We mould and assemble small housings and mechanisms for camera makers, and now want a product of our own for travellers who film from the air.
We need a folding camera quadcopter that one person carries in a day bag and flies alone.

1. Volume is 100,000 a year, at a factory cost of no more than 190 US dollars with the battery.
2. Our moulds use straight slides only, with no unscrewing or collapsing cores. Final assembly is by hand, with screwdrivers, soldering irons and simple fixtures.
3. It weighs no more than 650 g ready to fly.
4. Folded, it fits in 200 x 120 x 110 mm, propeller blades not counted. It folds by hand without tools, and each arm stays by itself at both ends of its travel.
5. It hovers for half an hour in still air from an 11.55 V pack, the voltage of our charger, at an average of 75 W.
6. Full thrust is at least 1.6 times its weight, for climbing and gusts.
7. It carries the half-inch camera module we already buy, 17 x 16 x 15.5 mm and 5 g. With the aircraft leaning up to 35 degrees, the picture stays level and can be aimed from the horizon to straight down, and 50 degrees to either side.
8. It stands on flat ground with the camera free to turn, and takes landings at 3 g.
9. The battery is changed by hand, with no more than 8 N per finger. It stays below 100 Wh for cabin luggage, and its case meets UL 94 V-0.
10. It accepts a USB-C plug with a grip of 12.35 x 6.5 mm, and a microSD card of 11 x 15 x 1 mm.
11. It knows its position by satellite, and sees obstacles ahead, behind and below.
12. It flies in dry weather from 0 to 40 °C.

The designer's answer:

**Half an hour in the air**

1. **Loads.** I set a design mass of 570 g, or 5.6 N. Each rotor then lifts 1.4 N in hover. A 3 g landing brings 16.8 N. At most half of it falls on the two front feet, so 4.2 N on each.

2. **Energy.** Half an hour at 75 W takes 37.5 Wh. Three pouch cells of 3.85 V and 3.5 Ah hold 40.4 Wh and weigh 174 g. That leaves only 7% in reserve, but a larger pack would add to the lift needed. An aircraft that runs empty in the air can fall on someone, so the flight controller lands it by itself while the charge still suffices. The charge at which it starts down has to be found in flight tests before release, also at 0 °C, and may cost part of the half hour. To win that back, cells and bay must grow: a tenth more cell adds a tenth to the energy, but only about 4% to the power.

3. **Propellers.** They are 158 mm across. Lifting 1.4 N over 0.0196 m² takes 7.5 W of ideal power. With 60% rotor efficiency and 75% for motor and controller, four take 67 W, which leaves 8 W for electronics. Propellers of 120 mm would take about 88 W. Much larger ones don't fit, because the front discs already pass the body with only about 3 mm to spare in plan.

4. **Motors.** At an estimated 7,900 rpm in hover, each rotor needs 7.5 / 0.6 / 827 rad/s = 15 mN m. A 1,400 rpm/V outrunner gives 6.8 mN m per ampere: 20 mN m continuous at 3 A, and 35 at its peak. At 11,000 rpm, thrust rises by (11/7.9)² to 1.9 times hover and torque to 29 mN m. Even 1.6 times asks 24, above the continuous 20, so how long the windings bear it at 40 °C has to be worked out. A reducer would only add mass. A 3 mm shaft runs in two flanged ball bearings.

**Four arms beside one body**

5. **How they stack.** Folded side by side, each 24 mm motor boss would lie next to the other arm's 11 mm. With a 56 mm body, that makes 56 + 2 x 35 = 126 mm, against 120 allowed. So the arms lie one above the other.
   - The front arms swing 111 degrees about nearly upright axes, raked 6 degrees and canted 3. This tilt puts the top of the motor boss 57 mm high when open and 76 mm when folded, which makes room below.
   - The rear arms roll 172 degrees about lying, skewed axes and end with their rotors down. On an upright hinge, the rear hub would stay 60 mm high, while the underside of the front arm's root is at about 57 mm.
   - The price is yaw control. The front rotors' lean cancels about 8 of the 11 N mm of reaction torque that each newton of thrust brings there. Whether the rest holds the heading in gusts must be worked out; if not, all four rotors must turn the other way, so that the lean adds to the torque.

6. **Front hinge.** Thrust is parallel to the fold axis and so can't fold the arm. The rotor's reaction, at most 0.035 N m, does act about it. Face cams under a 70 N spring hold the arm with 0.15 N m at both stops. A friction joint would hold too, but wouldn't pull the arm to its stop. The same spring seats the arm on its pin's head up to 70 N x 3.8 mm = 0.27 N m. Full thrust asks 2.7 N x 100 mm = 0.27 N m, less about 0.03 for the arm's own weight. A 3 g landing asks up to 0.44 N m. The arm then rocks through its bearing play, and the pin carries the rest.

7. **Rear pivot.** Thrust presses the arm on its open stop with 2.7 N x 84 mm = 0.23 N m. In a 3 g landing, the motor and arm pull the other way with about 0.08 N m, against a detent of 0.15.

8. **Arms.** They are channels of PA6-GF30, 11 mm wide and about 15 mm deep, with 1.1 mm walls. A landing bends one with 4.2 N x 85 mm over a section modulus of about 100 mm³, or under 4 MPa, against about 100 for the moist material. Room for wires sets the section, not strength.

**A level picture from a leaning aircraft**

9. **Three axes.** Cropping the picture electronically can't make up for 35 degrees of lean, and a two-axis gimbal can't aim sideways. I use pan, roll and tilt, each with a direct motor of 3 mN m rated torque. If the whole hanging mass of about 65 g were 1 mm out of balance, it would ask 0.6 mN m. Tilt runs from 45 degrees up to 135 down, and roll 45 each way.

10. **Vibration.** Four silicone dampers of 0.4 N/mm carry the 65 g at 25 Hz, a fifth of hover speed. Two keeper screws catch the gimbal if a damper tears.

11. **Standing.** The front arms carry legs, and the belly has two rear feet. The gimbal's axis is 31.7 mm above ground. Its widest corner reaches about 25 mm down at full roll, so about 6 mm stays free.

**Sky above, battery behind, heat below**

12. **Battery.** A pack loaded from above would need the room of the satellite board, which reaches over its front end. It slides in from the tail instead, along rails and onto a six-blade plug. Two sprung latches hold it.

13. **Boards.** The power board lies under the battery's deck, with the main board below it. A finned heat sink and a blower cool the 2.4 W video processor. The compass sits in the nose, 65 mm ahead of the battery plug. Two cameras look forward, two back and two down, with a height sensor between the last.

14. **Sockets.** The right flank has a 13.2 x 7.4 mm opening for the USB-C grip and an 11.6 x 1.8 mm slit for the card, behind a soft door. Both sockets hang under the main board, with their mouths at its edge.

15. **Wires.** In front they pass round the hinge on the side where folding slackens them. Behind they run through the pivot's 3 mm bore. Foam blocks pin them in each arm.

**Making 100,000 a year**

- Body: PC-ABS with 1.2 mm walls, injection moulded. Straight slides form the openings in flanks and tail. Thread-forming screws make their own threads in cored holes, so no core has to unscrew.
- The frame's slanted hinge and pivot holes lie off every draw and are drilled in a jig.
- Cams and hinge flanges: 16MnCr5, moulded from metal powder and case-hardened. Milling their helical ramps one by one would strain the cost aim.
- Motor bases, bells and gimbal links: die-cast A380. Bearing and shaft holes are reamed.
- Motor shafts, gimbal spindles and bearing tubes: turned.
- Bought: cells, windings, magnets, bearings, cameras, blower, connectors and screws.

**Assembly and service**

1. Build motors, arms, hinge cartridges, gimbal, battery and covers as groups.
2. Screw the rear pivots to the frame and fit the rear arms. Put in the front arms, then bond and screw their cartridges from above.
3. Fit the bay liner, inertial board and sensor bracket. Hang the gimbal and fit its keepers.
4. Close the nose and top.
5. Screw in the power board and solder the arms' wires to its lower face. Fit the main board with its cooler and plug in the leads.
6. Close the belly and fit the port door. Fit the propellers, then the battery.

Blades change with two shoulder screws per rotor. A new arm means opening the belly, taking out the main board and unsoldering the arm's wires. For a front arm the top cover comes off too, and the bonded hinge cartridge goes with the arm.

**Check against the brief**

- Cost: not costed; parts and labour must be summed against 190 dollars. Powder-moulded cams, one type of rotor motor, one hinge set for both sides and common gimbal bearing tubes serve it.
- Tooling: met. Hand assembly: met for the final assembly; pressing, riveting and welding the battery's lid come earlier, in the groups, and need presses and a welder.
- Mass: to be weighed against 650 g; the 570 g design mass is an estimate.
- Folded size: met, about 176 x 107 x 95 mm without blades, against 200 x 120 x 110.
- Folding and holding: met by calculation, with 0.15 N m at each end against 0.035 in front and 0.08 behind.
- Half an hour at 75 W: not shown, and to be tested. The cells give 32 minutes down to empty, so only 2 remain for the landing reserve; larger cells must add to them.
- Thrust: 1.9 times weight by estimate, against 1.6; to be tested. At that thrust, the front arms have only about a tenth in hand before they lift off their seats. The spring's tolerance can use that up, so it must be stronger, or the speed capped nearer 1.6 times.
- Camera: the range is met, and the case holds the 17 x 16 x 15.5 mm module. Leaning 35 degrees asks for 35 up and 125 down. The controller limits pan to 60 degrees in flight, to keep the tilt motor clear of the bay. Aimed 50 degrees aside at the horizon, the picture takes in part of a front propeller, and at full lean that way part of the nose. Whether the buyer takes such a picture is still to be asked; if not, the gimbal must move forward and down, and the front rotors back.
- Standing: met, with about 6 mm free.
- 3 g landings: the rear detent holds. The front arms rock in their play; the stress in pins and hinge posts has to be worked out, then tested.
- Battery: 40 Wh against 100, met. V-0 needs a grade rated at the case's 1 mm. Latches at about 5 N of the 8 allowed, and the pull of the connector, to be tested.
- USB-C and card: met. The openings clear the 12.35 x 6.5 mm grip and the 11 x 1 mm card, and the sockets lie right behind them.
- Position and obstacle sensing: fitted; to be tested.
- Dry weather, 0 to 40 °C: cooling to be tested. The air vents rule out rain.

design.py (build123d, millimetres) builds the pieces and their assembly, and ends with product, the parts list, where each made piece names the folder of its shop programs. Its other words: bodies: what moves as one, the first standing still; joins: how the copies of a body hold; joints: a tree, each at 0 in the pose drawn; stops: copies that meet at the end of a range; followers: pushed along until they touch; springs: their two ends; cables: drawn only; order: each copy with the way it comes from, and how far; show: about six seconds of the product at work; limbs: a latch, tab or flap that bends as part of its piece; yearly: how many are made in a year; spec: the ratings, loads, sizes and flows of such a product; drives: what moves each axis; tools: tool points with their payload; balances: it walks, flies, swims or balances. Part 1 of 4:

FILE: design.py
"""Folding camera quadcopter. The nose points to -y, the aircraft's left is +x."""

import math
from functools import cache

from build123d import *


SIDES = (1, -1)  # left, right
WALL = 1.2
DRAFT = 1.0
COVE = 0.6  # the radius in which the walls of a moulding meet
SHUT_OFF = 4  # the lean of an opening's edge where the halves of a mould meet

# Thread-forming screws for plastics
SCREW, PILOT, CLEAR, BOSS = 1.7, 1.35, 1.9, 3.8
SMALL_SCREW, SMALL_PILOT, SMALL_CLEAR = 1.4, 1.1, 1.6

# Body skin. A row is y, then the corners of the left half from top to bottom: (x, z, length of the blend).
NOSE_Y, CAP_Y, TAIL_Y, LOW_SEAM = -92, -68, 76, 28
COVER_ROWS = [
    (CAP_Y, (0, 75.4, 6), (18, 75, 3), (25, 79.6, 3), (40.7, 78.8, 11), (41, 66.5, 0)),
    (-55, (0, 78, 6), (16.5, 77.6, 3.5), (24, 79.5, 3.5), (40.7, 78.2, 11), (41, 66.5, 0)),
    (-42, (0, 79.8, 6), (14.5, 79.4, 3.5), (23, 79.4, 3.5), (40, 77.6, 10.4), (40.3, 66.5, 0)),
    (-30, (0, 81.2, 5), (13, 80.9, 3), (21.5, 80, 3), (38.6, 76.6, 8.6), (38.9, 66, 0)),
    (-23, (0, 81.7, 5), (12, 81.4, 3), (20.5, 80.8, 2.5), (33.9, 72.6, 5), (34.2, 63.5, 0)),
    (-15, (0, 82.1, 5), (11, 81.8, 3), (19.5, 81.2, 2), (27.5, 68.5, 1.5), (27.7, 61, 0)),
    (5, (0, 82.6, 5), (11, 82.4, 3), (19, 81.8, 2), (27.8, 69.5, 1.5), (28, 62.2, 0)),
    (40, (0, 82.6, 5), (11, 82.3, 3), (19.5, 81.6, 2), (27.8, 72, 1.5), (28, 64.2, 0)),
    (66, (0, 80.2, 5), (11, 79.9, 3), (19.5, 79.2, 2), (27.4, 73.4, 1.5), (27.6, 65.7, 0)),
    (TAIL_Y + 1, (0, 77.8, 5), (11, 77.5, 3), (18.5, 76.9, 2), (26.4, 72.4, 1.5), (26.7, 66.2, 0)),
]
FLANKS = [  # below the cover's seam, at the same stations
    ((40.7, 56.4, 9), (21, 56.1, 1), (20.3, LOW_SEAM, 0)),
    ((40.7, 56.2, 9), (25.5, 55.8, 1.2), (24.7, LOW_SEAM, 0)),
    ((40, 55.4, 8), (26.9, 53.8, 4), (26.2, LOW_SEAM, 0)),
    ((38.6, 54.6, 6), (26.8, 52.6, 3.5), (26.2, LOW_SEAM, 0)),
    ((34, 55, 2.5), (26.8, 52.6, 2), (26.2, LOW_SEAM, 0)),
    ((27.6, 55.4, 0.8), (26.7, 53.4, 0.8), (26.2, LOW_SEAM, 0)),
    ((27.9, 56, 0.6), (26.7, 54.6, 0.6), (26.2, LOW_SEAM, 0)),
    ((27.85, 57.6, 0.6), (26.7, 56.2, 0.6), (26.2, LOW_SEAM, 0)),
    ((27.45, 58, 0.6), (26.7, 56.4, 0.6), (26.2, LOW_SEAM, 0)),
    ((26.55, 58, 0.6), (26.4, 56.4, 0.6), (25.9, LOW_SEAM, 0)),
]
FRAME_ROWS = [(row[0], row[-1], *flank) for row, flank in zip(COVER_ROWS, FLANKS)]
NOSE_ROWS = [
    (NOSE_Y, (0, 69.5, 6), (17.5, 69.4, 2), (22, 69.9, 1.5), (27.5, 69.9, 2.4), (27.6, 66.8, 0.3), (27.5, 63.6, 2.4), (22, 63.6, 1.5), (18.5, 63.9, 1), (0, 63.9, 5)),
    (-90.5, (0, 70.4, 6), (17.5, 70.2, 2.2), (23, 73.4, 2), (33, 73.4, 5.6), (33.1, 66.7, 0.3), (33, 61.2, 4.6), (22, 61.2, 1.6), (18.5, 62.1, 1), (0, 62.1, 5)),
    (-87, (0, 71.4, 6), (17.7, 71.1, 2.6), (24, 76.2, 2.6), (37.4, 76.2, 8.2), (37.6, 66.6, 0.3), (37.4, 59, 6.6), (22, 59, 1.8), (18.5, 61.2, 1), (0, 61.2, 5)),
    (-82, (0, 72.6, 6), (18, 72.3, 3), (24.6, 78, 3), (39.7, 77.8, 9.8), (40, 66.5, 0.3), (39.7, 57.5, 8), (22, 57.4, 2), (18.5, 60.8, 1), (0, 60.8, 5)),
    (-75, (0, 74, 6), (18, 73.7, 3), (25, 79.1, 3), (40.4, 78.5, 10.6), (40.7, 66.5, 0.3), (40.4, 56.7, 8.7), (22, 56.5, 2), (18.5, 60.5, 1), (0, 60.5, 5)),
    (CAP_Y, *COVER_ROWS[0][1:5], (41, 66.5, 0.3), FLANKS[0][0], (22, 56.1, 2), (18.5, 60.2, 1), (0, 60.2, 5)),
]
SEAM_GAP = 0.15
NOSE_SEAM_Z = 68.7
EYE, EYE_TURN, EYE_D = (33.9, -85.6, 68), 36, 13
BUTTON_Y, BUTTON_D, SWITCH_HIGH, SWITCH_TRAVEL, BUTTON_FLOAT = 5, 10, 2, 0.25, 0.3
TOP_VENTS = (52, 62)
DECK_Z, DECK_Y = 45.5, -33.7  # the battery's floor and its front edge
BAY = [(-80, 54.6, 0), (-47.5, 54.6, 5), (-43, 20, 0), (-80, 20, 0)]  # (y, z, radius)
LINER_HALF = [(24.8, 55.8, 3.3), (24.8, 25.6, 3.3), (16.4, 20.8, 6)]  # its sill lies lower in the middle, so that the gimbal pans through its whole range, 1 clear
HIP = [(22, 47.4, 0), (22, 77, 0), (27.5, 76, 3), (32.8, 71, 1.5)]  # the wedge that carries a rear pivot
HOOD_Z = 47
HOOD_ROWS = [  # a rear shoulder: height, then its plan
    (HOOD_Z, (24, 40.4, 0), (28.4, 41.3, 1.5), (42, 49.5, 4), (42, 63.5, 4), (33.5, 74, 3), (24, 75.4, 0)),
    (52, (24, 40.3, 0), (28.42, 41.2, 1.5), (41.7, 50, 4), (41.7, 63.2, 4), (33.2, 73.8, 3), (24, 75.2, 0)),
    (55, (24, 40.2, 0), (28.44, 41.1, 1.5), (39.6, 51, 4), (39.6, 63, 4), (32.3, 73.4, 3), (24, 75.1, 0)),
    (59, (24, 40.1, 0), (28.3, 41.1, 1.5), (33, 53.5, 4), (33, 63.5, 4), (29.5, 72.6, 2), (24, 75, 0)),
    (62.5, (24, 40.4, 0), (26.4, 42, 1), (27.2, 55, 4), (27.1, 64, 4), (26.2, 72, 1), (24, 74, 0)),
]
SIDE_HOLE, SIDE_SLIT, SIDE_SEAM_Y, AIR_OUTLETS = (-25.5, 41), (-6, 38.3), 37, (41, 44.5, 48)
HOOD_VENTS, VENT_X, VENT_RECESS = (52.3, 56, 59.7), 35.6, 0.3
FLANK_DENT, FLANK_BLEND = [(-35, 48.6, 0.3), (-22, 47.8, 0.5), (-25.5, 50.2, 0.5)], 4
BELLY_Z, BELLY_SLOPE = 17.5, 2.8  # at y = 0; it falls toward the tail
REAR_FOOT = (17, 70.3)
PAD, FOOT_PAD = 0.8, (5, 6.2, 1.6)
BELLY_SLOTS = (-23.5, -11)

# Fixings inside the body
COVER_SCREWS = [(34, -54.5, 62.6), (23.3, 10, 58), (23.3, 31, 59)]  # where the cover's bosses stand on the frame
BELLY_SCREWS = [(20.5, -30), (7, 62)]
BRACKET_SCREWS = [(34, -63.5), (27.6, -50.5)]
LINER_SCREW = (12, -29.5)
POWER_SCREWS = [(15.5, -14), (15.5, 40)]
MAIN_SCREWS = [(21.3, -20.5), (21.3, 53)]
GPS_SCREWS = [(10.5, -28.5), (10.5, 9)]
SINK_SCREWS = [(13, 7), (13, 39)]
BLOWER_SCREWS = [(12.5, -22.5), (-12.5, -22.5)]
POWER_Z, MAIN_Z, GPS_Z, SINK_Z = 38.7, 29.5, 75.1, 26.2  # undersides
POWER_SIZE, MAIN_SIZE, GPS_SIZE = (38, -20, 44), (48.6, -24.5, 56.5), (27, -32, 12.5)  # width, front, back
BOARD, THIN_BOARD = 1.2, 0.8
PLUG_Y, PLUG_Z, REAR_EYE_X, DOWN_Y, INERTIAL_Y, COMPASS_Y, BLOWER_Y, PATCH_Y, CHIP = -13.5, 50.5, 9, 50, -22.6, -78.6, -10, -16, (3, 22)
DOWN_EYES = ((-11, 6), (0, 7), (11, 6))  # x, diameter: two cameras and the height sensor
USB_Y, USB_PORT = 12.5, (13.2, 7.4)  # it passes the grip of a USB-C plug, 12.35 x 6.5
CARD_Y, CARD_SLIT, CARD_Z = 28, (11.6, 1.8), 28.7  # for a microSD card, 11 x 1
PORT_SOCKET, CARD_SOCKET = (9, 7.4, 3.2), (14, 15, 1.5)  # width, depth, height; both hang under the main board
ANCHOR_Y, ANCHOR_D = -2, 2.2  # of the port door's strap
BELLY_TONGUES, SPIGOT = (-17, 46), 1  # they and the ends of the top cover's bosses locate both covers on the frame
LEAD_HOLE, SLOT, PAN_LEAD = (15, -21.5), (16, 4), 6.8  # the slot passes a 6-way JST SH plug, 7 x 2.8
SLOT_Y = DECK_Y + 1.6 + SLOT[1] / 2
SPRUE_Y, SPRUE_HOLE = 10, 4  # the frame fills from the middle of its deck, where the sprue is drilled out
GATE_TAB = (9, 1, 73)  # under the top cover's front rim: width, thickness, lower edge; the gate is cut there, clear of the nose
STAGE_X, STAGE_Y, PHASE_PADS = 9.5, (0.6, 24.1), ((-4.6, 0), (0, 0), (4.6, 0))  # on the power board, which hangs face down
LAMP_PAD_X, LAMP_PAD_Y, LINK_Y, STRIP_PAD_X, GPS_SOCKET = 10.4, (-17.4, 41.4), 40.4, -9.4, (8.6, -18)
COMPASS_PADS, COMPASS_PITCH, SOCKET_PITCH = (4, 0), 1.4, 1  # the sockets are JST SH
CELL_PADS = ((14.5, 20.6), (6, 22), (-6, 22), (-14.5, 20.6))  # on the protection board, from minus to plus
MAIN_SOCKETS = {  # all but the blower's are on the underside, beside and behind the heat sink, and are plugged with the board screwed down
    "eye left": (20.2, -13.4), "camera": (20.6, -2.8), "satellite board": (20.6, 11.2), "inertial board": (20.6, 21.6), "compass board": (20.6, 30),
    "eye right": (-20.2, -13.4), "pan motor": (-20.6, -6.4), "roll motor": (-20.6, -1.8), "tilt motor": (-20.6, 2.8), "antenna right": (-20.6, 40), "antenna left": (-20.6, 45.6),
    "rear": (-12.4, 52.6), "power board": (0, 52.9), "down": (12.4, 52.6), "blower": (4.6, -20.9),
}
INERTIAL_PAD, THERMAL_PAD = (15, 8, 3), (14, 14, 0.9)  # the thermal pad is squeezed to 0.7

# Arms. Each has its own frame: x along the arm, z along the motor's shaft.
ARM_WIDTH, ARM_WALL, MOTOR_BOSS = 11, 1.1, 24
ARM_TOP, ARM_FLOOR, BOSS_FLOOR = 3.5, -11.4, -11.8  # from the top of the motor boss
FRONT_HINGE, FRONT_REACH, FRONT_SWEEP, FRONT_RAKE, FRONT_CANT, FRONT_FOLD = (32, -32, 66), 100.5, 26.6, 6, 3, 111.2
ROOT_R, ROOT_TOP, ROOT_ROOF, ROOT_FLOOR, SHELF = 9, 1.7, 2.2, -8.55, -8.8
REAR_PIVOT, REAR_REACH, REAR_SWEEP, REAR_DROOP, REAR_SKEW, REAR_FOLD = (39, 59, 39.5), 93, 39.6, 2, 64.3, 172
REAR_RISE, KNUCKLE_R, FLANGE_BACK = 6.2, 7, 10
FRONT_COVER, REAR_COVER = (22.6, 88), (14, 80.5)  # from, to along the arm
LIGHT_BAR = (41, 69)
WIRE_CLAMP, CLAMP_X, CLAMP_Z = (6, 7, 10), (36, 25.5), -6  # foam, squeezed by a quarter over the wires, pins them to a wall before each fold
LEG_TURN, LEG_OUT, FOOT_OUT, LEG_LENGTH = 13, 5, 3.6, 56.1
LAMP_Z, LAMP, LAMP_BACK, LAMP_FACE = -9.5, 9.6, 10.3, 13.1
CAP_SCREW_R, CAP_SCREW_TURN, SUNK = 8.1, 75, 1.4

# Front hinge cartridge; cams, pin and flats run in lithium grease with MoS2
HINGE_PIN, BARREL_D, BARREL_FLATS, BARREL_WALL, BARREL_DRAFT = 3.5, 9.6, 8.4, 0.6, 0.6
HINGE_FLANGE_Z, HINGE_FLANGE, HINGE_EAR_R, HINGE_EARS = 4.2, 1.2, 12.6, (-52, 164)
BARREL_FOOT, BARREL_FLOOR, BARREL_TOP, BARREL_RIM, HINGE_BOSS = ROOT_FLOOR, 1.5, 2.6, 10.8, 12.4
HINGE_PLAY, COLLAR_D, COLLAR_TAPER, COLLAR_DEPTH = 0.05, 7.6, 8, 2  # the pin's head is a cone that sits in the frame
HINGE_LOBES = dict(count=3, lift=0.75, ramp=28)  # helical ramps of 25 degrees at both ends of the fold, with level lands between
HINGE_SPRING = dict(wire=1.3, outer=6.8, active_coils=3, free_length=9.8, fitted_length=8.6)  # 70 N: an arm leaves its stop at 0.15 N m, and its seat on the pin's head at 0.27; hover asks 0.12
RIVET_NECK, RIVET_HEAD = 2.5, (3.8, 0.6)

# Rear pivot, greased likewise
PIVOT_FLANGE_D, PIVOT_FLANGE, PIVOT_SCREW_R, PIVOT_BOSS = 15, 1.3, 6, 8.2
STUB_D, STUB_BORE, STUB_HEAD, STUB_HEAD_FLATS, STUB_END = 5.6, 3, 8.6, 6.4, 4.5
STUB_NECK_D, STOP_R, STOP_LUG, FLARE = 6.4, 4.5, 60, 0.4
KEY, KEY_FLOOR, PIVOT_PLAY = 1.6, 2.3, 0.06  # two square keys drive the cam
STUB_SCREWS, STUB_LENGTHS = (5.2, 9), (11, 2.9, -3.1, -13.2, -15.2)  # tip, neck, root of the flange's lobes, collar, end
PIVOT_LOBES = dict(count=2, lift=1, ramp=28)  # ramps of 30 degrees; the fold ends 4 degrees short of each valley, so the cam presses the arm on both stops
PIVOT_SPRING = dict(wire=1.1, outer=8.2, active_coils=2.5, free_length=10.4, fitted_length=7.4)  # 48 N: an arm leaves its stop at 0.15 N m, a 3 g landing asks 0.08

# Rotor drive, in the frame of the motor boss
BELL_SPIGOT, BELL_UNDER = 6.8, 7.9
BELL_D, BELL_FOOT, BELL_TOP, RING_TOP, RING_BORE = 22, 0.6, 10.3, 8.2, 20.6
STATOR_D, STATOR_BORE, STACK = 18.2, 8.8, (1.4, 6.4)
MOTOR_SEAT, MOTOR_PLATE, MOTOR_SCREW_R, LEAD_R = -3, 1.6, 6.7, 7.3
SHAFT, SHAFT_FIT, SHAFT_ENDS, CLIP_Z, CLIP_GROOVE = 3, 3.002, (-5.6, 12.8), -4.6, 2.3  # the groove is for a DIN 6799 clip
PRESS_BORE, LEAD_IN = 2.98, 0.25  # the shaft is ground k5 for its bearings, and is pressed to length, in a fixture, into a hole reamed to this, H6
SPIGOT_FIT = RING_BORE - 0.04  # bonded
F683 = (3, 7, 3, 8.1, 0.8)  # flanged ball bearing: bore, outside, width, flange, flange width
BASE_BORE = F683[1] + 0.02  # the outer rings slide in and are bonded, so that no press force passes the balls
PIN_R, PIN_D, HUB_LOBE, HUB_SEAT, HUB_CAP, HUB_TOP = 7, 3.8, 7.6, 11.8, 15.2, 17.4
PIN_THREAD, PIN_BOSS, PIN_SEAT, PIN_RELIEF = 2, 5, 12.3, 0.6  # a blade pulls with 88 N at full speed; 550 N of preload holds it, at 100 MPa on the seat
PIN_HEAD_D, BLADE_PLAY = 5, 0.1
BLADE_WALL, BLADE_TAIL, TRAILING_EDGE = 0.86, 1.2, 0.3  # the section keeps a wall that fills up to its tail, which tapers to the edge
BLADE_ROWS = [  # from the pin: span, leading edge, trailing edge, height of the leading edge, pitch angle, thickness
    (2, 2.4, -2.4, 0, 0, 2.6), (6, 3.2, -3.6, 0.5, 9, 2.2), (11, 5.6, -9.5, 1.7, 21, 1.8), (18, 7.6, -13, 2.4, 23, 1.6),
    (30, 7, -11.4, 2.3, 20, 1.4), (50, 5.2, -8.4, 1.7, 15, 1.2), (66, 3.3, -6.5, 1.2, 12, 1.05), (72, -1.2, -5.8, 0.2, 11, 0.95),
]
BLADE_Z, BLADE_CONE, BLADE_FOLD = (HUB_SEAT + HUB_CAP) / 2, 2.8, [-86, 131]
ROTOR_ANGLES = {"front left": -72, "front right": 57, "rear left": -57, "rear right": 62}

# Gimbal
PAN_Y, TILT_Y, GIMBAL_Z = -65, -71.5, 31.7
PLATE_Z, BRACKET_Z, WING_Z, TAB_Z, BRACKET = 61, 67.5, 63.1, 62.8, 1.4
DAMPERS, KEEPER = [(13, -76.5), (13, -51)], (13, -64)
DAMPER_HOLE, DAMPER_D, DAMPER_WALL, SWAY = 5.6, 7.6, 0.5, 1.1
PAN_D, HOUSING_D, ROLL_Y, TILT_X = 21, 17.6, -44.2, 19
# Each axis ends at hard stops, against which the controller finds its zero at power-up. Pan does this with the camera level;
# in flight the controller keeps pan within 60 degrees at a roll of up to 35, which keeps the tilt motor clear of the bay.
PAN_RANGE, ROLL_RANGE, TILT_RANGE = [-100, 100], [-45, 45], [-135, 45]
PAN_STOP, ROLL_STOP, TILT_STOP = (11.3, 13, 3), (9.1, 10.5), (6.2, 8.2, 12)  # inner and outer radius; width, or half angle
MF74 = (4, 7, 2.5, 8.2, 0.6)  # flanged ball bearing
TUBE_BORE = MF74[1] - 0.01
TUBE_SEAT, TUBE_D, BOND, TUBE_FOOT, TUBE_STEP, TUBE_TOP, TUBE_FLANGE = 9, 8.4, 0.04, -2.3, 1.5, 4.2, 10.2
CUP_FOOT, CUP_FLOOR, CUP_TOP, CUP_BORE, GIMBAL_STATOR = 0.6, 5, 6.2, 16.2, 13.6
SPINDLE_D, SPINDLE_SEAT = 3.98, 3.96  # a spindle slides through its inner rings, where it is bonded, and presses into the link
SPINDLE_BORE, SPINDLE_LENGTH, SPINDLE_HEAD = 3.2, 11.5, (5, 0.5)  # its sleeve passes a Hirose DF36 micro-coaxial plug lengthwise, which asks for 2.8
CAMERA_W, CAMERA_H, CAMERA_FRONT, CAMERA_BACK = 29, 23, 14, 9.5
BEZEL_W, BEZEL_H = 24.4, 16.4
BEZEL, BEZEL_WINDOW = (BEZEL_W, BEZEL_H, 4.2), (BEZEL_W - 2.6, BEZEL_H - 2.6, 2.9)
LID_SCREW = (10.6, 7.6)

# Battery
CELL, VOLTS, MOTOR_AMPS = (39, 76, 8.1), 11.55, 5.5  # the case leaves the cells 6% to swell
PACK_HALF, PACK_Y, PACK_TOP, PACK_WALL = 21.1, (-10, 78), 73.3, 1
LATCH_X, LATCH_Y, LATCH_Z, LATCH, POST_X, POST_Y, BARB = 22.2, 57, (48, 55), 1.7, 24.2, 73.8, 0.8  # 5 N on each pad frees the pack
RAIL_X, RAIL_HIGH, RAIL_DRAFT, TOP_RAIL_X, PACK_STOP_X, PACK_PLAY = 21.05, 2, 3, 16, 18, 0.2
WAKE, TONGUE = (13.2, 5.8), 11  # the pack's button, on the protection board, and the length of the tongue over it
GUARD_Y = -2.6  # the back of the protection board


# ---------------------------------------------------------------- shapes that many pieces share

def outline(corners, plane=Plane.XY, blend=False):
    """A closed outline through corners (u, v, r): r is a radius, or with blend the length of a parabolic blend."""
    spots = [Vector(c[0], c[1]) for c in corners]
    ways = [((spots[k - 1] - p).normalized(), (spots[(k + 1) % len(spots)] - p).normalized()) for k, p in enumerate(spots)]
    halves = [math.radians(a.get_angle(b)) / 2 for a, b in ways]
    legs = [c[2] if blend else c[2] / math.tan(h) for c, h in zip(corners, halves)]
    room = [min(1, 0.96 * (p - spots[k - 1]).length / (legs[k] + legs[k - 1] + 1e-9)) for k, p in enumerate(spots)]
    legs = [leg * min(room[k], room[(k + 1) % len(spots)]) for k, leg in enumerate(legs)]
    ends = [(p + a * leg, p + b * leg) for p, (a, b), leg in zip(spots, ways, legs)]
    edges = []
    for k, (p, q) in enumerate(ends):
        if legs[k]:
            edges.append(Edge.make_bezier(p, spots[k], q) if blend else Edge.make_tangent_arc(p, -ways[k][0], q))
        edges.append(Edge.make_line(q, ends[(k + 1) % len(ends)][0]))
    return plane * Wire(edges)


def inset(corners, gap, blend=False):
    """The same outline, gap further in; gap may be a list with a value for each corner."""
    spots = [Vector(c[0], c[1]) for c in corners]
    turn = math.copysign(1, sum(spots[k - 1].cross(p).Z for k, p in enumerate(spots)))
    out = []
    for k, p in enumerate(spots):
        g = gap[k] if isinstance(gap, list) else gap
        a, b = (p - spots[k - 1]).normalized(), (spots[(k + 1) % len(spots)] - p).normalized()
        q = p + Vector(-a.Y - b.Y, a.X + b.X) * (turn * g / (1 + a.dot(b)))
        bend = turn * a.cross(b).Z
        less = g * bend / (1 + a.dot(b)) if blend else g * math.copysign(1, bend)
        out.append((q.X, q.Y, max(corners[k][2] - less, 0.25) if corners[k][2] else 0))
    return out


def rectangle(width, length, r=0, u=0, v=0):
    return [(u + a * width / 2, v + b * length / 2, r) for a, b in ((-1, -1), (1, -1), (1, 1), (-1, 1))]


def both_sides(half):
    """A symmetric outline from its left half."""
    return [*half, *[(-u, v, r) for u, v, r in reversed(half) if u]]


def paired(places):
    return [(side * x, *rest) for x, *rest in places for side in SIDES]


def prism(corners, start, end, draft=0, plane=Plane.XY):
    """The outline extruded from one height to another, narrowing by the draft angle."""
    if not draft:
        return Solid.extrude(Face(outline(corners, plane.offset(start))), plane.z_dir * (end - start))
    narrow = inset(corners, abs(end - start) * math.tan(math.radians(draft)))
    return Solid.make_loft([outline(corners, plane.offset(start)), outline(narrow, plane.offset(end))], ruled=True)


def turned(profile):
    """The profile of (radius, z) revolved about z."""
    return Solid.revolve(Face(Wire.make_polygon([(r, 0, z) for r, z in profile])), 360, Axis.Z)


def post(d, start, end, draft=0, x=0, y=0):
    """A round post along z, d across at its start, narrowing by the draft angle."""
    r = d / 2 - abs(end - start) * math.tan(math.radians(draft))
    return Pos(x, y) * turned([(0, start), (d / 2, start), (r, end), (0, end)])


def pilot(d, start, end, x=0, y=0):
    """A cored hole for a thread-forming screw, d across at mid depth."""
    return post(d + abs(end - start) * math.tan(math.radians(0.8)), start, end, 0.8, x, y)


def lead_in(d, mouth, inward, size=LEAD_IN):
    """The chamfer at the mouth of a bore along z."""
    return post(d + 2 * size, mouth, mouth + inward * (size + 0.1), 45)


def lead_ins(d, low, high, size=LEAD_IN):
    return [lead_in(d, low, 1, size), lead_in(d, high, -1, size)]


def sleeve(d, bore, start, end):
    return turned([(bore / 2, start), (d / 2, start), (d / 2, end), (bore / 2, end)])


def block(x0, x1, y0, y1, z0, z1):
    return Solid.make_box(abs(x1 - x0), abs(y1 - y0), abs(z1 - z0), Plane((min(x0, x1), min(y0, y1), min(z0, z1))))


def flatted(d, flats, start, end, draft=0):
    """A round bar along z with two flats, which face y."""
    less = abs(end - start) * math.tan(math.radians(draft))
    return post(d, start, end, draft) & prism([(-flats / 2, start, 0), (flats / 2, start, 0), (flats / 2 - less, end, 0), (less - flats / 2, end, 0)], -d, d, plane=Plane.YZ)


def sector(inner, outer, first, last, start, end):
    face = Face(Wire.make_polygon([(inner, 0, start), (outer, 0, start), (outer, 0, end), (inner, 0, end)]))
    return Rot(Z=first) * Solid.revolve(face, last - first, Axis.Z)


def polar(r, angle):
    return r * math.cos(math.radians(angle)), r * math.sin(math.radians(angle))


def run(rise, angle=SHUT_OFF):
    """How far a leaning face moves over that height."""
    return rise * math.tan(math.radians(angle))


def at_height(edges, z):
    return edges.filter_by(lambda edge: all(abs(edge.position_at(t).Z - z) < 0.01 for t in (0, 0.5, 1)))


def domed(core, r):
    """A pocket's shape, rounded where it meets its roof."""
    return core.fillet(r, core.edges().group_by(Axis.Z)[-1])


def with_mirror(*shapes):
    return [*shapes, *[shape.mirror(Plane.YZ) for shape in shapes]]


def between(stations, values, at):
    """The value at a station, on a smooth curve through the given ones that never overshoots them."""
    rates = [(b - a) / (q - p) for a, b, p, q in zip(values, values[1:], stations, stations[1:])]
    slopes = [rates[0], *(2 * p * q / (p + q) if p * q > 0 else 0 for p, q in zip(rates, rates[1:])), rates[-1]]
    k = min(max(sum(s <= at for s in stations) - 1, 0), len(rates) - 1)
    h = stations[k + 1] - stations[k]
    t = (at - stations[k]) / h
    return (1 + 2 * t) * (1 - t) ** 2 * values[k] + t * (1 - t) ** 2 * h * slopes[k] + t * t * (3 - 2 * t) * values[k + 1] + t * t * (t - 1) * h * slopes[k + 1]


def section(rows, y):
    stations = [row[0] for row in rows]
    return [tuple(between(stations, [row[k][i] for row in rows], y) for i in range(3)) for k in range(1, len(rows[0]))]


def skin(rows, stations, wall=0, past=1.5):
    """A smooth solid through the rows. With a wall: the room inside, which runs on past the open seams."""
    wires = []
    for y in stations:
        corners = both_sides(section(rows, y))
        if wall:
            ahead, behind = (both_sides(section(rows, y + step)) for step in (-0.5, 0.5))
            inward = [Vector(q[0] - c[0], q[1] - c[1]).normalized() for c, q in zip(corners, inset(corners, 1))]
            slopes = [n.dot(Vector(b[0] - a[0], b[1] - a[1])) if c[2] else b[0] - a[0] for n, a, b, c in zip(inward, ahead, behind, corners)]
            gaps = [wall * min(math.hypot(1, s), 1.6) for s in slopes]
            middle = sum(c[1] for c in corners) / len(corners)
            corners = [q if c[2] else (c[0] - math.copysign(g, c[0]), c[1] + math.copysign(past, c[1] - middle), 0) for c, q, g in zip(corners, inset(corners, gaps, True), gaps)]
        wires.append(outline(corners, Plane.XZ.offset(-y), True))
    return Solid.make_loft(wires)


def steps(first, last, count):
    return [first + (last - first) * k / count for k in range(count + 1)]


# ---------------------------------------------------------------- where the joints lie

def front_frame(side):
    return Pos(side * FRONT_HINGE[0], *FRONT_HINGE[1:]) * Rot(X=FRONT_RAKE) * Rot(Y=side * FRONT_CANT) * Rot(Z=-90 + side * (90 - FRONT_SWEEP))


def rear_frame(side):
    return Pos(side * REAR_PIVOT[0], *REAR_PIVOT[1:]) * Rot(Z=90 - side * (90 - REAR_SWEEP)) * Rot(Y=REAR_DROOP) * Pos(Z=REAR_RISE)


def pivot_in_arm(side=1):
    """On the flange's seat: z out along the pivot, x down."""
    return Pos(Z=-REAR_RISE) * Rot(Z=-side * REAR_SKEW) * Pos(X=-FLANGE_BACK) * Rot(Y=90)


def pivot_frame(side):
    return rear_frame(side) * pivot_in_arm(side)


def eye_frame(side):
    return Pos(side * EYE[0], *EYE[1:]) * Rot(Z=side * EYE_TURN) * Rot(X=90)


BELLY = Pos(Z=BELLY_Z) * Rot(X=-BELLY_SLOPE)
MOTORS = {
    "front left": front_frame(1) * Pos(X=FRONT_REACH), "front right": front_frame(-1) * Pos(X=FRONT_REACH),
    "rear left": rear_frame(1) * Pos(X=REAR_REACH), "rear right": rear_frame(-1) * Pos(X=REAR_REACH),
}
ROTORS = {name: place * Rot(Z=ROTOR_ANGLES[name]) for name, place in MOTORS.items()}
LEGS = [front_frame(side) * Pos(X=FRONT_REACH) * Rot(Z=-side * LEG_TURN) for side in SIDES]
CAMERA = Pos(0, TILT_Y, GIMBAL_Z) * Rot(X=90)  # z along the line of sight, y up
PAN = Pos(0, PAN_Y, PLATE_Z) * Rot(X=180)  # each gimbal motor: z from its seat toward its cup
ROLL = Pos(0, ROLL_Y, GIMBAL_Z) * Rot(X=90)
TILT = Pos(TILT_X, TILT_Y, GIMBAL_Z) * Rot(Y=90)
IDLER = Pos(-TILT_X, TILT_Y, GIMBAL_Z) * Rot(Y=-90)


# ---------------------------------------------------------------- body

@cache
def cover_skin(wall=0):
    return skin(COVER_ROWS, steps(CAP_Y - bool(wall), TAIL_Y + 1, 29), wall)


@cache
def frame_skin(wall=0):
    return skin(FRAME_ROWS, steps(CAP_Y - bool(wall), TAIL_Y + 1, 29), wall)


@cache
def nose_skin(wall=0):
    first = NOSE_Y + wall
    return skin(NOSE_ROWS, [first + (CAP_Y + bool(wall) - SEAM_GAP - first) * t ** 1.4 for t in steps(0, 1, 16)], wall)


def behind_tail(wall=0):
    """All that lies behind the tail, which leans in above and below the seam."""
    y, seam = TAIL_Y - wall, COVER_ROWS[-1][-1][1]
    return prism([(y - 0.9, 15, 0), (y, seam - 0.3, 0), (y - 1, 72, 4), (y - 12 - wall / 2, 90, 0), (100, 90, 0), (100, 15, 0)], -50, 50, plane=Plane.YZ)


def arm_slot(gap=0, draft=-3.5):
    """The room in which a front arm swings; in the frame its two straight faces are the stops."""
    half = ARM_WIDTH / 2 - 0.05 + gap
    side = Vector(*polar(half, FRONT_FOLD + 90))
    far = side + Vector(*polar(19, FRONT_FOLD))
    fan = prism([(0, -half, 0), (30, -half, 0), (30, 25, 0), (far.X, far.Y, 0), (side.X, side.Y, 0)], SHELF, ROOT_TOP + 0.5, draft)
    return front_frame(1) * (fan + post(2 * ROOT_R + 0.8 + gap, SHELF, ROOT_TOP + 0.5, draft))


def hood(wall=0):
    wires = []
    for z in steps(HOOD_Z, HOOD_ROWS[-1 - bool(wall)][0] + bool(wall), 8):
        plan = inset(section(HOOD_ROWS, z), wall * between((HOOD_Z, 52, 56, 63), (1, 1, 0.5, 0.4), z), True)
        wires.append(outline(plan, Plane.XY.offset(z - wall * between((HOOD_Z, 52, 56, 63), (0.5, 0.6, 1, 1.1), z)), True))
    return Solid.make_loft(wires)


def port():
    """The right flank's openings: for a USB-C plug, a flared slit for the card, and the hole for the door's anchor."""
    wide, high = CARD_SLIT
    mouth = [outline(rectangle(wide + 2 * flare, high + 2 * flare, 0.3, CARD_Y, CARD_Z), Plane.YZ.offset(x)) for x, flare in ((-24.3, 0), (-25.6, 0), (-27, 1.6))]
    return [prism(rectangle(*USB_PORT, 2.2, USB_Y, LOW_SEAM), -30, -24.3, plane=Plane.YZ), Solid.make_loft(mouth, ruled=True), Pos(0, ANCHOR_Y, LOW_SEAM) * Rot(Y=-90) * post(ANCHOR_D + 0.05, 24.3, 30)]


def rear_eye_holes():
    return [Pos(side * REAR_EYE_X, TAIL_Y, LOW_SEAM) * Rot(X=90) * post(6.2, -2, 3.5) for side in SIDES]


def slot_end():
    """Squares off the cover's wall where a folded arm runs out of it."""
    return front_frame(1) * Rot(Z=FRONT_FOLD) * prism(rectangle(9, 6, 0, 12.8, 6.4), SHELF, ROOT_TOP + 0.5, 2)


def cover_mouth():
    """For the battery."""
    return prism(rectangle(2 * PACK_HALF + 0.8, 40, 0.5, 0, PACK_TOP - 19.6), -TAIL_Y - 3, -TAIL_Y + 5, plane=Plane.XZ)


def top_rail():
    """It holds the battery down on the deck, and has a lead-in at the mouth."""
    low = PACK_TOP + PACK_PLAY
    rail = prism(rectangle(1, TAIL_Y - PACK_Y[0], 0, TOP_RAIL_X, (TAIL_Y + PACK_Y[0]) / 2 + 2), low, 90, -0.55)
    return rail - prism([(TAIL_Y - 11, low - 0.1, 0), (TAIL_Y + 4, low - 0.1, 0), (TAIL_Y + 4, low + 1.1, 0)], 0, 30, plane=Plane.YZ)


def gate_tab():
    wide, thick, low = GATE_TAB
    side = [(CAP_Y - 2, low, 0), (CAP_Y + thick, low, 0.3), (CAP_Y + thick + run(4), low + 4, 0), (CAP_Y - 2, low + 4, 0)]
    return prism(side, -wide, wide, plane=Plane.YZ) & prism(rectangle(wide, 10, 0, 0, CAP_Y), low - 0.1, low + 3.9, -30)


def cover_openings():
    vents = [prism(rectangle(4.6, 5, 1.2, x, y), 70, 90) for x, y in paired([(23, y) for y in TOP_VENTS])]
    return [post(BUTTON_D + 0.4, 78, 90, y=BUTTON_Y), *vents, cover_mouth(), *with_mirror(arm_slot(0.5, 0), slot_end())]


@cache
def make_top_cover():
    with BuildPart() as room:
        add(cover_skin(WALL) - behind_tail(WALL))
        add(with_mirror(top_rail()), mode=Mode.SUBTRACT, clean=False)
        roots = room.edges().filter_by(lambda edge: all(abs(abs(end.X) - TOP_RAIL_X) < 0.7 and end.Z > GPS_Z for end in edge.vertices()))
        fillet(roots.sort_by(SortBy.LENGTH)[-4:], 0.5)
        add([post(BOSS - 0.4, GPS_Z + THIN_BOARD, 90, -DRAFT, x, y) - pilot(PILOT, GPS_Z, GPS_Z + 5, x, y) for x, y in paired(GPS_SCREWS)], mode=Mode.SUBTRACT, clean=False)
        add(gate_tab(), mode=Mode.SUBTRACT, clean=False)
    with BuildPart() as cover:
        add(cover_skin() - behind_tail())
        add([room.part, *cover_openings()], mode=Mode.SUBTRACT, clean=False)
        for x, y, z in paired(COVER_SCREWS):  # the bosses reach down into the frame
            add(post(3, z, 90, -0.7, x, y) - (block(x - 3, x + 3, y - 3, y + 3, 70, 91) - cover_skin(WALL / 2)) - pilot(SMALL_PILOT, z, z + 4.6, x, y), clean=False)
    return cover.part


def lower_plan(wall=0):
    """The body's plan at the low seam, with its hips."""
    return inset(both_sides([(26.2, -44, 3), (26.2, 56.6, 2), (32.8, 71, 1.5), (28, 75.3, 3)]), wall)


def hinge_ears(side=1):
    return [front_frame(side) * Pos(*polar(HINGE_EAR_R, side * angle), HINGE_FLANGE_Z) for angle in HINGE_EARS]


def pivot_screws(side=1):
    return [pivot_frame(side) * Rot(Z=-side * REAR_FOLD / 2) * Pos(*polar(PIVOT_SCREW_R, angle)) for angle in (60, 180, 300)]


def frame_drillings():
    """The slanted holes of the left hinge and pivot: where each starts, its diameter and its depth."""
    return [*[(ear, PILOT, 4.6) for ear in hinge_ears()], (pivot_frame(1), PIVOT_BOSS + 0.1, 4.6), *[(place, SMALL_PILOT, 3.9) for place in pivot_screws()]]


def hinge_seat():
    """The cone in which the head of a hinge's pin sits."""
    return front_frame(1) * post(COLLAR_D + 0.02, BARREL_FOOT, SHELF - COLLAR_DEPTH - 0.1, COLLAR_TAPER)


def cover_sockets():
    """Each takes the end of a boss of the top cover; those in the towers are open toward the battery."""
    (x, y, z), *towers = COVER_SCREWS
    return [post(3.1, z, z + SPIGOT + 0.1, -8, x, y), *[prism(rectangle(4.6, 3.1, 1, x - 0.75, y), z, z + SPIGOT + 0.1, -8) for x, y, z in towers]]


def hinge_posts():
    """They rise past the seam to the ears of a hinge's flange."""
    return [post(BOSS + 0.3, 73, 59, -DRAFT, ear.position.X, ear.position.Y) - ear * post(12, 0, 8) for ear in hinge_ears()]


def flank_holes():
    """What opens in the left flank."""
    plans = [rectangle(6, 1.2, 0.5, *SIDE_SLIT), *[rectangle(1.8, 9, 0.8, y, 37) for y in AIR_OUTLETS]]
    return [Pos(0, *SIDE_HOLE) * Rot(Y=90) * post(1.7, 24.4, 30), *[prism(plan, 24.4, 30, plane=Plane.YZ) for plan in plans]]


def flank_dent():
    """A shallow wedge under the left front arm."""
    return prism(FLANK_DENT, 26.4, 30, plane=Plane.YZ)


def flank_blend():
    """It rounds the corner where the recess for a folded front arm meets the shoulder."""
    y, z, r = HOOD_ROWS[1][2][1], FLANKS[7][0][1], FLANK_BLEND
    return prism([(y - r - 0.6, z + 0.4, 0), (y - r - 0.6, z - 0.4, 0), (y - 0.4, z - 0.4, r), (y - 0.2, z - r - 1.6, 0), (y + 1, z - r - 1.6, 0), (y + 1, z + 0.4, 0)], 26.2, 27.6, plane=Plane.YZ)


def screw_pockets():
    """The driver's way up to the cover's screws."""
    (x, y, z), *towers = COVER_SCREWS
    pockets, foot = [post(3.6, 50, z - 1.4, 0.7, x, y)], DECK_Z - 2
    for x, y, z in towers:
        roof = z - 1.4
        vault = prism(rectangle(4.04 - 2 * run(roof - foot, 0.7), 2, 0.45, y, roof - 1), 0, 30, plane=Plane.YZ)
        pocket = prism(rectangle(4.7, 4, 0.6, x - 0.7, y), foot, roof + 1, 0.7) - (block(0, 30, y - 3, y + 3, roof - 0.45, roof + 2) - vault)
        pockets.append(pocket - prism([(19, foot, 0), *[(tower_face(level) - 0.03, level, 0) for level in (foot, z)], (19, z, 0)], -y - 3, -y + 3, plane=Plane.XZ))
    return pockets


def tower_face(z):
    """The side of a screw's tower toward the battery, flush with the rail."""
    return RAIL_X + run(z - DECK_Z, RAIL_DRAFT)


def under_deck(gap=0):
    """All that lies under the battery's floor; its front leans."""
    return prism([(DECK_Y + gap + run(WALL), DECK_Z, 0), (90, DECK_Z, 0), (90, 0, 0), (DECK_Y + gap - run(DECK_Z - WALL), 0, 0)], -50, 50, plane=Plane.YZ)


def upper_room():
    """Head, gimbal bay and battery bay, less what stands in them."""
    arm = front_frame(1)
    (x, y, z), *towers = COVER_SCREWS
    standing = [post(5.4, z + SPIGOT, 50, -DRAFT, x, y)]
    standing += [Solid.make_loft([outline(rectangle(28 - tower_face(level), wide, 0.5, (28 + tower_face(level)) / 2, y), Plane.XY.offset(level)) for level, wide in ((DECK_Z - 1, 6.6), (z + SPIGOT, 6.2))], ruled=True)
                 for x, y, z in towers]
    standing += [post(BOSS, top, 50, -DRAFT, x, y) for (x, y), top in zip(BRACKET_SCREWS, (TAB_Z - WALL, WING_Z))]
    standing += [post(BOSS + 0.3, 73, DECK_Z - 1, -DRAFT, ear.position.X, ear.position.Y) for ear in hinge_ears()]
    standing += [prism(rectangle(6, 1, 0, 25, hinge_ears()[1].position.Y), 56, DECK_Z - 1, -0.7)]
    standing += [Pos(ear.position.X, ear.position.Y) * Rot(Z=-FRONT_SWEEP) * prism(rectangle(length, 1.1, 0.3, shift), FRONT_HINGE[2] - 0.4, DECK_Z - 1, -0.6)
                 for ear, (length, shift) in zip(hinge_ears(), ((11, 1.2), (4.4, -2.2)))]  # they brace the hinge's posts along the arm
    standing += [post(11.4, 60, 50, -DRAFT, *FRONT_HINGE[:2]) - arm * post(30, SHELF, 10)]
    standing += [prism(rectangle(5, 4, 0, POST_X + 2.5, POST_Y + 2), LATCH_Z[1] + 2, DECK_Z - 1, -0.7)]  # catches the battery's latch
    rail = [(RAIL_X, PACK_Y[0] + 1, 0), (RAIL_X + 1, PACK_Y[0] + 1, 0), (RAIL_X + 1, TAIL_Y - 9, 0), (RAIL_X + 2.2, TAIL_Y - 1.6, 0), (RAIL_X + 1.3, TAIL_Y - 1.6, 0), (RAIL_X, TAIL_Y - 9, 0)]
    standing += [prism(rail, DECK_Z, DECK_Z + RAIL_HIGH, RAIL_DRAFT)]  # guides the battery from a flared mouth to its plug
    standing += [prism(rectangle(1.2, 7, 0.3, PACK_STOP_X, PACK_Y[0] + PACK_PLAY - 3.5), DECK_Z - 1, PLUG_Z + 3, 0.6)]  # stops it before the plug bottoms
    with BuildPart() as room:
        add(frame_skin(WALL) - under_deck())
        fillet(at_height(room.edges(), DECK_Z).filter_by(lambda edge: abs(edge.center().X) > 20), COVE)
        add(with_mirror(*standing), mode=Mode.SUBTRACT, clean=False)
    return room.part


def lower_room():
    """Under the deck, less the bosses of the boards and the bottom cover."""
    plan = both_sides([(25.15, DECK_Y - 3, 0), (25.15, 61, 1), (30, 71.7, 1), (27.2, 74.1, 2)])
    hanging = [(x, y, POWER_Z + BOARD) for x, y in POWER_SCREWS] + [(x, y, MAIN_Z + BOARD) for x, y in MAIN_SCREWS] + [(x, y, LOW_SEAM) for x, y in BELLY_SCREWS]
    with BuildPart() as room:
        add(prism(plan, LOW_SEAM - 1, DECK_Z - WALL, 0.7))
        fillet(at_height(room.edges(), DECK_Z - WALL).filter_by(lambda edge: edge.center().Y > DECK_Y), COVE)
        add(under_deck(-0.4), mode=Mode.INTERSECT)
        add(with_mirror(prism([(26.4, 64.6, 0.95), (29.7, 71.7, 0.95), (26.4, 74.2, 0.95)], DECK_Z - 2, 56.6, 0.6)))  # cores out the hips
        for x, y, z in paired(hanging):
            add(post(BOSS - 0.2, z, DECK_Z, -0.8, x, y) - pilot(PILOT, z, min(z + 5.5, DECK_Z - WALL), x, y), mode=Mode.SUBTRACT)
            if abs(x) > 20:
                add(prism(rectangle(3.6, 0.9, 0, math.copysign(abs(x) + 3, x), y), z + 0.5, DECK_Z, -0.7), mode=Mode.SUBTRACT)
        add([post(BOSS, DECK_Z - 5.5, DECK_Z, -DRAFT, x, y) for x, y in paired([LINER_SCREW])], mode=Mode.SUBTRACT)
    return room.part


def deck_holes():
    """For the battery's plug and the cables."""
    plans = [rectangle(19, 15.5, 1, 0, PLUG_Y + 3.4), rectangle(*SLOT, 1, 0, SLOT_Y), *[rectangle(6, 6, 2, x, y) for x, y in paired([LEAD_HOLE])]]
    return [prism(plan, DECK_Z - 2, DECK_Z + 1) for plan in plans]


@cache
def frame_moulding():
    hip = prism(HIP, LOW_SEAM, HOOD_Z + 0.5, -0.8) - behind_tail(0.1)
    spine = prism([(20, 36, 0), (40, 36, 0), (40, 44.4, 0), (27.1, 44.4, 0), (27.1, 56.6, 0), (35.1, 74, 0), (20, 80, 0)], HOOD_Z - 1, 64, -DRAFT)
    vents = [prism(rectangle(7, 2.4, 0.6, VENT_X, y), 50, 66) for y in HOOD_VENTS]
    recess = prism(rectangle(8.4, 11.6, 1.2, VENT_X, HOOD_VENTS[1]), 53, 66, -DRAFT) - Pos(-VENT_RECESS / 2, 0, -VENT_RECESS) * hood()
    seam = block(26.1, 27.2, SIDE_SEAM_Y - 0.2, SIDE_SEAM_Y + 0.2, LOW_SEAM, 56)
    pilots = [pilot(PILOT, WING_Z + 0.5, WING_Z - 5.5, x, y) for x, y in BRACKET_SCREWS] + [pilot(PILOT, DECK_Z + 0.5, DECK_Z - 4.5, *LINER_SCREW)]
    with BuildPart() as frame:
        add(frame_skin() - behind_tail())
        add(with_mirror(hood() - (hood(WALL) - spine) - recess, flank_blend(), hip, pivot_frame(1) * prism(rectangle(19, PIVOT_FLANGE_D + 0.2, 0, 1.2), 0, -1.2, -20)), clean=False)
        add([upper_room(), lower_room(), prism(BAY, -50, 50, plane=Plane.YZ)], mode=Mode.SUBTRACT, clean=False)
        add(with_mirror(*hinge_posts()), clean=False)
        add(with_mirror(arm_slot(), *vents, seam, *screw_pockets(), *flank_holes(), flank_dent()), mode=Mode.SUBTRACT, clean=False)
        add(with_mirror(hinge_seat(), *cover_sockets()), mode=Mode.SUBTRACT, clean=False)
        add(with_mirror(*pilots, *[post(SMALL_CLEAR, z - 2, z + 1, 0, x, y) for x, y, z in COVER_SCREWS]), mode=Mode.SUBTRACT, clean=False)
        add([*deck_holes(), *port(), *rear_eye_holes()], mode=Mode.SUBTRACT, clean=False)
    return frame.part


@cache
def make_frame():
    moulding = frame_moulding()
    with BuildPart() as frame:
        add(moulding, clean=False)
        add(with_mirror(*[place * turned([(0, 0.5), (d / 2, 0.5), (d / 2, -depth), (0, -depth - 0.3 * d)]) for place, d, depth in frame_drillings()]), mode=Mode.SUBTRACT, clean=False)
        add(post(SPRUE_HOLE, DECK_Z - 2, DECK_Z + 1, y=SPRUE_Y), mode=Mode.SUBTRACT, clean=False)
    return frame.part


def belly_skin(wall=0, blend=0):
    """With a blend, its knee is rounded over that height above and below."""
    knee = both_sides([(25.9, -42.5, 3), (25.9, 56, 2), (30, 70.5, 1.5), (26, 74.8, 3)])
    floor = both_sides([(20.5, -38, 3), (20.5, 57, 2), (23, 70.5, 1.5), (21, 74.4, 2)])
    levels = [(lower_plan(wall), Plane.XY.offset(LOW_SEAM + bool(wall))), (inset(knee, wall), Plane(BELLY).offset(5 + wall * 0.4)), (inset(floor, wall * 0.45), Plane(BELLY).offset(wall))]
    if not blend:
        return Solid.make_loft([outline(*level) for level in levels], ruled=True)
    rim, (knee, bend), (floor, sole) = levels
    drop = (bend.origin - sole.origin).length
    above, middle, below = (outline([[a + (b - a) * share * blend / drop for a, b in zip(*pair)] for pair in zip(knee, floor)], bend.offset(rise * blend)) for share, rise in ((0, 1), (0.25, 0), (1, -1)))
    return Solid.make_loft([outline(*rim), above], ruled=True) + Solid.make_loft([above, middle, below]) + Solid.make_loft([below, outline(floor, sole)], ruled=True)


def rear_foot(wall=0):
    x, y = REAR_FOOT
    top = rectangle(8.5 - 2.2 * wall, 15 - 2.6 * wall, 2 - wall, x, y - 3.9 + 0.3 * wall)
    sole = rectangle(5.4 - 1.8 * wall, 6.6 - 2 * wall, 1.8 - wall, x, y)
    return Solid.make_loft([outline(top, Plane.XY.offset(17 + wall)), outline(sole, Plane.XY.offset(PAD + 1.5 * wall))], ruled=True)


def bay_sill():
    return prism(inset(both_sides(LINER_HALF), -0.15), -DECK_Y, 50, plane=Plane.XZ)


def belly_tongue(y):
    """It rises from the wall past the seam, inside the frame, and has a lead-in."""
    root = prism([(25.4, 15, 0), (25.4, LOW_SEAM - 0.2, 0), (24.18, LOW_SEAM - 0.2, 0), (23.95, 15, 0)], -y - 1.5, -y + 1.5, plane=Plane.XZ) & belly_skin(WALL / 2)
    tip = [(25.08, LOW_SEAM - 0.2, 0), (25.05, LOW_SEAM + 0.8, 0), (24.75, LOW_SEAM + 1.3, 0), (24.2, LOW_SEAM + 1.3, 0), (24.18, LOW_SEAM - 0.2, 0)]
    return root + prism(tip, -y - 1.5, -y + 1.5, plane=Plane.XZ)


def belly_pockets():
    return [post(4, 10, LOW_SEAM - 1.4, 0.6, x, y) for x, y in paired(BELLY_SCREWS)]

@cache
def make_bottom_cover():
    with BuildPart() as room:
        add(belly_skin(WALL, COVE))
        fillet(room.faces().filter_by(Plane(BELLY)).edges(), COVE)
        add(with_mirror(rear_foot(WALL)))
        fillet(room.edges().group_by(Axis.Z)[0], 0.5)
        add([post(5.6, LOW_SEAM + 2, 10, -0.6, x, y) for x, y in paired(BELLY_SCREWS)], mode=Mode.SUBTRACT)
    with BuildPart() as cover:
        add([belly_skin(), *with_mirror(rear_foot())])
        fillet(cover.faces().filter_by(Plane(BELLY))[0].inner_wires().edges(), 0.4)  # the feet's roots
        add([room.part, *belly_pockets(), *port(), *rear_eye_holes()], mode=Mode.SUBTRACT)
        add(with_mirror(*map(belly_tongue, BELLY_TONGUES)))
        add([post(CLEAR, LOW_SEAM - 2, LOW_SEAM + 1, 0, x, y) for x, y in paired(BELLY_SCREWS)], mode=Mode.SUBTRACT)
        add(with_mirror(prism(rectangle(WALL, 2.6, 0.3, LINER_SCREW[0], DECK_Y + 1.25), BELLY_Z + 2.2, LOW_SEAM - 3, DRAFT)))  # they back the liner
        add(bay_sill(), mode=Mode.SUBTRACT)
        add([prism(rectangle(2.2, 6, 0.6, x, y), 10, 26) for x, y in paired([(23.4, y) for y in BELLY_SLOTS])], mode=Mode.SUBTRACT)
        add([post(d + 0.3, 10, 20, 0, x, DOWN_Y) for x, d in DOWN_EYES], mode=Mode.SUBTRACT)
    return cover.part


def eye_dish(wall=0):
    return eye_frame(1) * turned([(0, -1 - wall), (EYE_D / 2 + 0.2 + wall * 0.6, -1 - wall), (EYE_D / 2 + 9.2 + wall * 1.6, 7), (0, 7)])


def nose_bay():
    """The gimbal's opening under the nose."""
    return prism([(-19.6, -84.5, 3), (19.6, -84.5, 3), (20, -60, 0), (-20, -60, 0)], 50, 63.5)


def nose_tab(inner, outer, start, end):
    """A length of the rib that runs back from the nose to its screw."""
    def rim(y):
        more = (BRACKET_SCREWS[0][1] - y) * math.tan(math.radians(0.6))
        return outline(rectangle(outer - inner + 2 * more, WALL + 2 * more, 0, (inner + outer) / 2, TAB_Z - WALL / 2), Plane.XZ.offset(-y))
    return Solid.make_loft([rim(start), rim(end)], ruled=True)


@cache
def make_nose_cap():
    x, y = BRACKET_SCREWS[0]
    with BuildPart() as room:
        add(nose_skin(WALL).cut(*with_mirror(eye_dish(WALL))))
        add(with_mirror(nose_tab(x - 3, x + 8, NOSE_Y, CAP_Y + 2)), mode=Mode.SUBTRACT, clean=False)
    with BuildPart() as cap:
        add(nose_skin().cut(*with_mirror(eye_dish())))
        add(room.part, mode=Mode.SUBTRACT, clean=False)
        wedge = prism([(y + 1, TAB_Z + 0.2, 0), (y + 3, TAB_Z - 0.35, 0), (y + 3, TAB_Z - WALL + 0.35, 0), (y + 1, TAB_Z - WALL - 0.2, 0), (y - 9, TAB_Z - WALL - 0.2, 0), (y - 9, TAB_Z + 0.2, 0)], 0, 50, plane=Plane.YZ)  # the tabs' lead-in
        add(with_mirror((nose_tab(x - 3, x + 3, CAP_Y - SEAM_GAP, y + 2.8) & wedge) - post(CLEAR, TAB_Z - 2, TAB_Z + 1, 0, x, y)), clean=False)
        add([eye_frame(side) * post(10, -3.2, 0) for side in SIDES], mode=Mode.SUBTRACT, clean=False)
        add(nose_bay(), mode=Mode.SUBTRACT, clean=False)
        seam = block(-27, 27, NOSE_Y - 1, NOSE_Y + 0.25, NOSE_SEAM_Z - 0.2, NOSE_SEAM_Z + 0.2)
        to_eye = Pos(Y=0.3) * eye_dish() & block(20, EYE[0] - 5.4, NOSE_Y - 1, EYE[1], NOSE_SEAM_Z - 0.19, NOSE_SEAM_Z + 0.19)
        add([seam, *with_mirror(to_eye)], mode=Mode.SUBTRACT, clean=False)
    return cap.part


def make_button():
    """Drawn about its own axis, at its height in the cover."""
    top, switch = COVER_ROWS[6][1][1] - 0.1, GPS_Z + THIN_BOARD + SWITCH_HIGH
    with BuildPart() as button:
        with BuildSketch(Plane.XZ):
            Polygon((0, switch), (1.1, switch), (1.2, top - 1.3), (BUTTON_D / 2 - 1.1, top - 1.3), (BUTTON_D / 2 - 1, top - 2.4), (BUTTON_D / 2 + 1, top - 2.4), (BUTTON_D / 2 + 1, top - WALL - BUTTON_FLOAT),
                    (BUTTON_D / 2, top - WALL - BUTTON_FLOAT), (BUTTON_D / 2 - 0.05, top - 0.3), (BUTTON_D / 2 - 0.4, top), (0, top), align=None)
        revolve(axis=Axis.Z)
    return button.part


DOOR_END = CARD_Y + CARD_SLIT[0] / 2 + 2


def nail_tab(under=0):
    """The door's raised end; with under, what lies between it and the flank."""
    low = [(DOOR_END - 0.2, 0, 0), (DOOR_END + 2.4, 1, 0)]
    high = [(DOOR_END + 2.4, -under, 0), (DOOR_END - 0.2, -under, 0)] if under else [(DOOR_END + 2.4, 1.8, 0), (DOOR_END - 0.8, 0.6, 0), (DOOR_END - 0.8, 0, 0)]
    return prism(low + high, -2 - under, 2 + under, plane=Plane.YZ)


def make_port_door():
    """A soft flap with a plug that snaps into the USB opening. It hangs on a strap, whose anchor is pushed through the flank; z points out of the flank."""
    (wide, high), start = USB_PORT, USB_Y - USB_PORT[0] / 2 - 0.7
    with BuildPart() as door:
        with BuildSketch():
            with Locations((0, (start + DOOR_END) / 2)):
                RectangleRounded(high + 1.2, DOOR_END - start, 2.2)
            with Locations((0, (start + ANCHOR_Y) / 2)):
                SlotCenterToCenter(start - ANCHOR_Y, ANCHOR_D + 1.6, rotation=90)
        extrude(amount=0.6)
        add([prism(rectangle(high - 0.04, wide - 0.04, 2.2, 0, USB_Y), 0, -1.45), prism(rectangle(high + 0.6, wide + 0.6, 2.5, 0, USB_Y), -1.45, -2.05, 30), nail_tab()])
        add([post(ANCHOR_D, 0, -1.45, 0, 0, ANCHOR_Y), post(ANCHOR_D + 1.2, -1.45, -2.05, 35, 0, ANCHOR_Y)])
    return door.part


BRACKET_UNDERSIDE = [(40, WING_Z, 0), (22.4, WING_Z, 1.5), (17.8, BRACKET_Z, 0.8)]


def make_stereo_bracket():
    """Carries both eye cameras, the compass and the gimbal's dampers."""
    plan = both_sides([(20, -81.5, 2), (29.5, -83.6, 1), (34.6, -79, 2), (36.8, -66, 2), (36.8, -60, 2), (30.4, -58.5, 2), (30.4, -47.6, 2), (18, -46.4, 2)])
    top, wing = BRACKET_Z + BRACKET, WING_Z + BRACKET
    across = both_sides([(18.4, top, 1.5), (23, wing, 0.8), (40, wing, 0), *BRACKET_UNDERSIDE])
    with BuildPart() as bracket:
        add(prism(plan, 60, 72) & prism(across, 40, 90, plane=Plane.XZ))
        with BuildSketch(Plane.XY.offset(BRACKET_Z)):
            with Locations((0, PAN_Y + 1)):
                RectangleRounded(17, 24, 4)
            with Locations(*paired([*DAMPERS, KEEPER])):
                Circle(DAMPER_HOLE / 2)
        extrude(amount=BRACKET, mode=Mode.SUBTRACT)
        add([post(4.6, WING_Z, TAB_Z, 30, x, y) for x, y in paired(BRACKET_SCREWS[:1])])  # these bear on the nose's tabs
        add([post(3.8, TAB_Z + BRACKET, wing, -20, x, y) for x, y in paired(BRACKET_SCREWS[:1])], mode=Mode.SUBTRACT)
        with Locations(*[(x, y, wing) for x, y in paired(BRACKET_SCREWS)]):
            Hole(1, 2)
        for side in SIDES:  # a ledge behind each camera
            back = (eye_frame(side) * Pos(Z=-10.2)).position
            add(Pos(back.X, back.Y) * Rot(Z=side * EYE_TURN) * prism(rectangle(5, 1.4, 0.3), wing - 0.5, wing + 2, 2))
    return bracket.part


# ---------------------------------------------------------------- arms

def arm_plan(reach, root, wall=0):
    """An arm seen from above, with its draft: the beam, the motor boss with its flare, and a round root."""
    wires = []
    for z in (BOSS_FLOOR - 1, ARM_TOP + 1):
        less = wall + (z - BOSS_FLOOR) * math.tan(math.radians(DRAFT))
        half, boss, flare = ARM_WIDTH / 2 - less, MOTOR_BOSS / 2 - less, 14 + less
        centre = Vector(reach - math.sqrt((boss + flare) ** 2 - (half + flare) ** 2), half + flare, z)
        a, b, c = Vector(math.sqrt((root - less) ** 2 - half ** 2) if root else 0, half, z), Vector(centre.X, half, z), centre + (Vector(reach, 0, z) - centre).normalized() * flare
        a2, b2, c2 = (Vector(p.X, -p.Y, z) for p in (a, b, c))
        end = Edge.make_three_point_arc(a2, (less - root, 0, z), a) if root else Edge.make_line(a2, a)
        wires.append(Wire([Edge.make_line(a, b), Edge.make_tangent_arc(b, (1, 0, 0), c), Edge.make_three_point_arc(c, (reach + boss, 0, z), c2), Edge.make_tangent_arc(b2, (1, 0, 0), c2), Edge.make_line(b2, a2), end]))
    return Solid.make_loft(wires, ruled=True)


def boss_underside(reach):
    return [(reach - 13, ARM_FLOOR, 0), (reach - 9, BOSS_FLOOR, 0), (reach + 15, BOSS_FLOOR, 0)]


def arm_side(reach, root, wall=0):
    """An arm seen from the side, from the corners at its root."""
    top = [(reach + 15, 0, 0), (reach - 12, 0, 1.5), (reach - 16.5, ARM_TOP, 2)]
    corners = [*boss_underside(reach), *top, *root]
    if wall:
        top = [(reach + 15, MOTOR_SEAT - MOTOR_PLATE, 0), (reach - 11.4, MOTOR_SEAT - MOTOR_PLATE, 0.3), (reach - 11.7, -wall - 0.3, 1), (reach - 16.9, ARM_TOP - wall, 2.5)]
        corners = [(reach + 15, -20, 0), *top, *[(x, z - wall, r) for x, z, r in root if z > ARM_FLOOR / 2], (-15, -20, 0)]
    return prism(corners, -15, 15, plane=Plane.XZ)
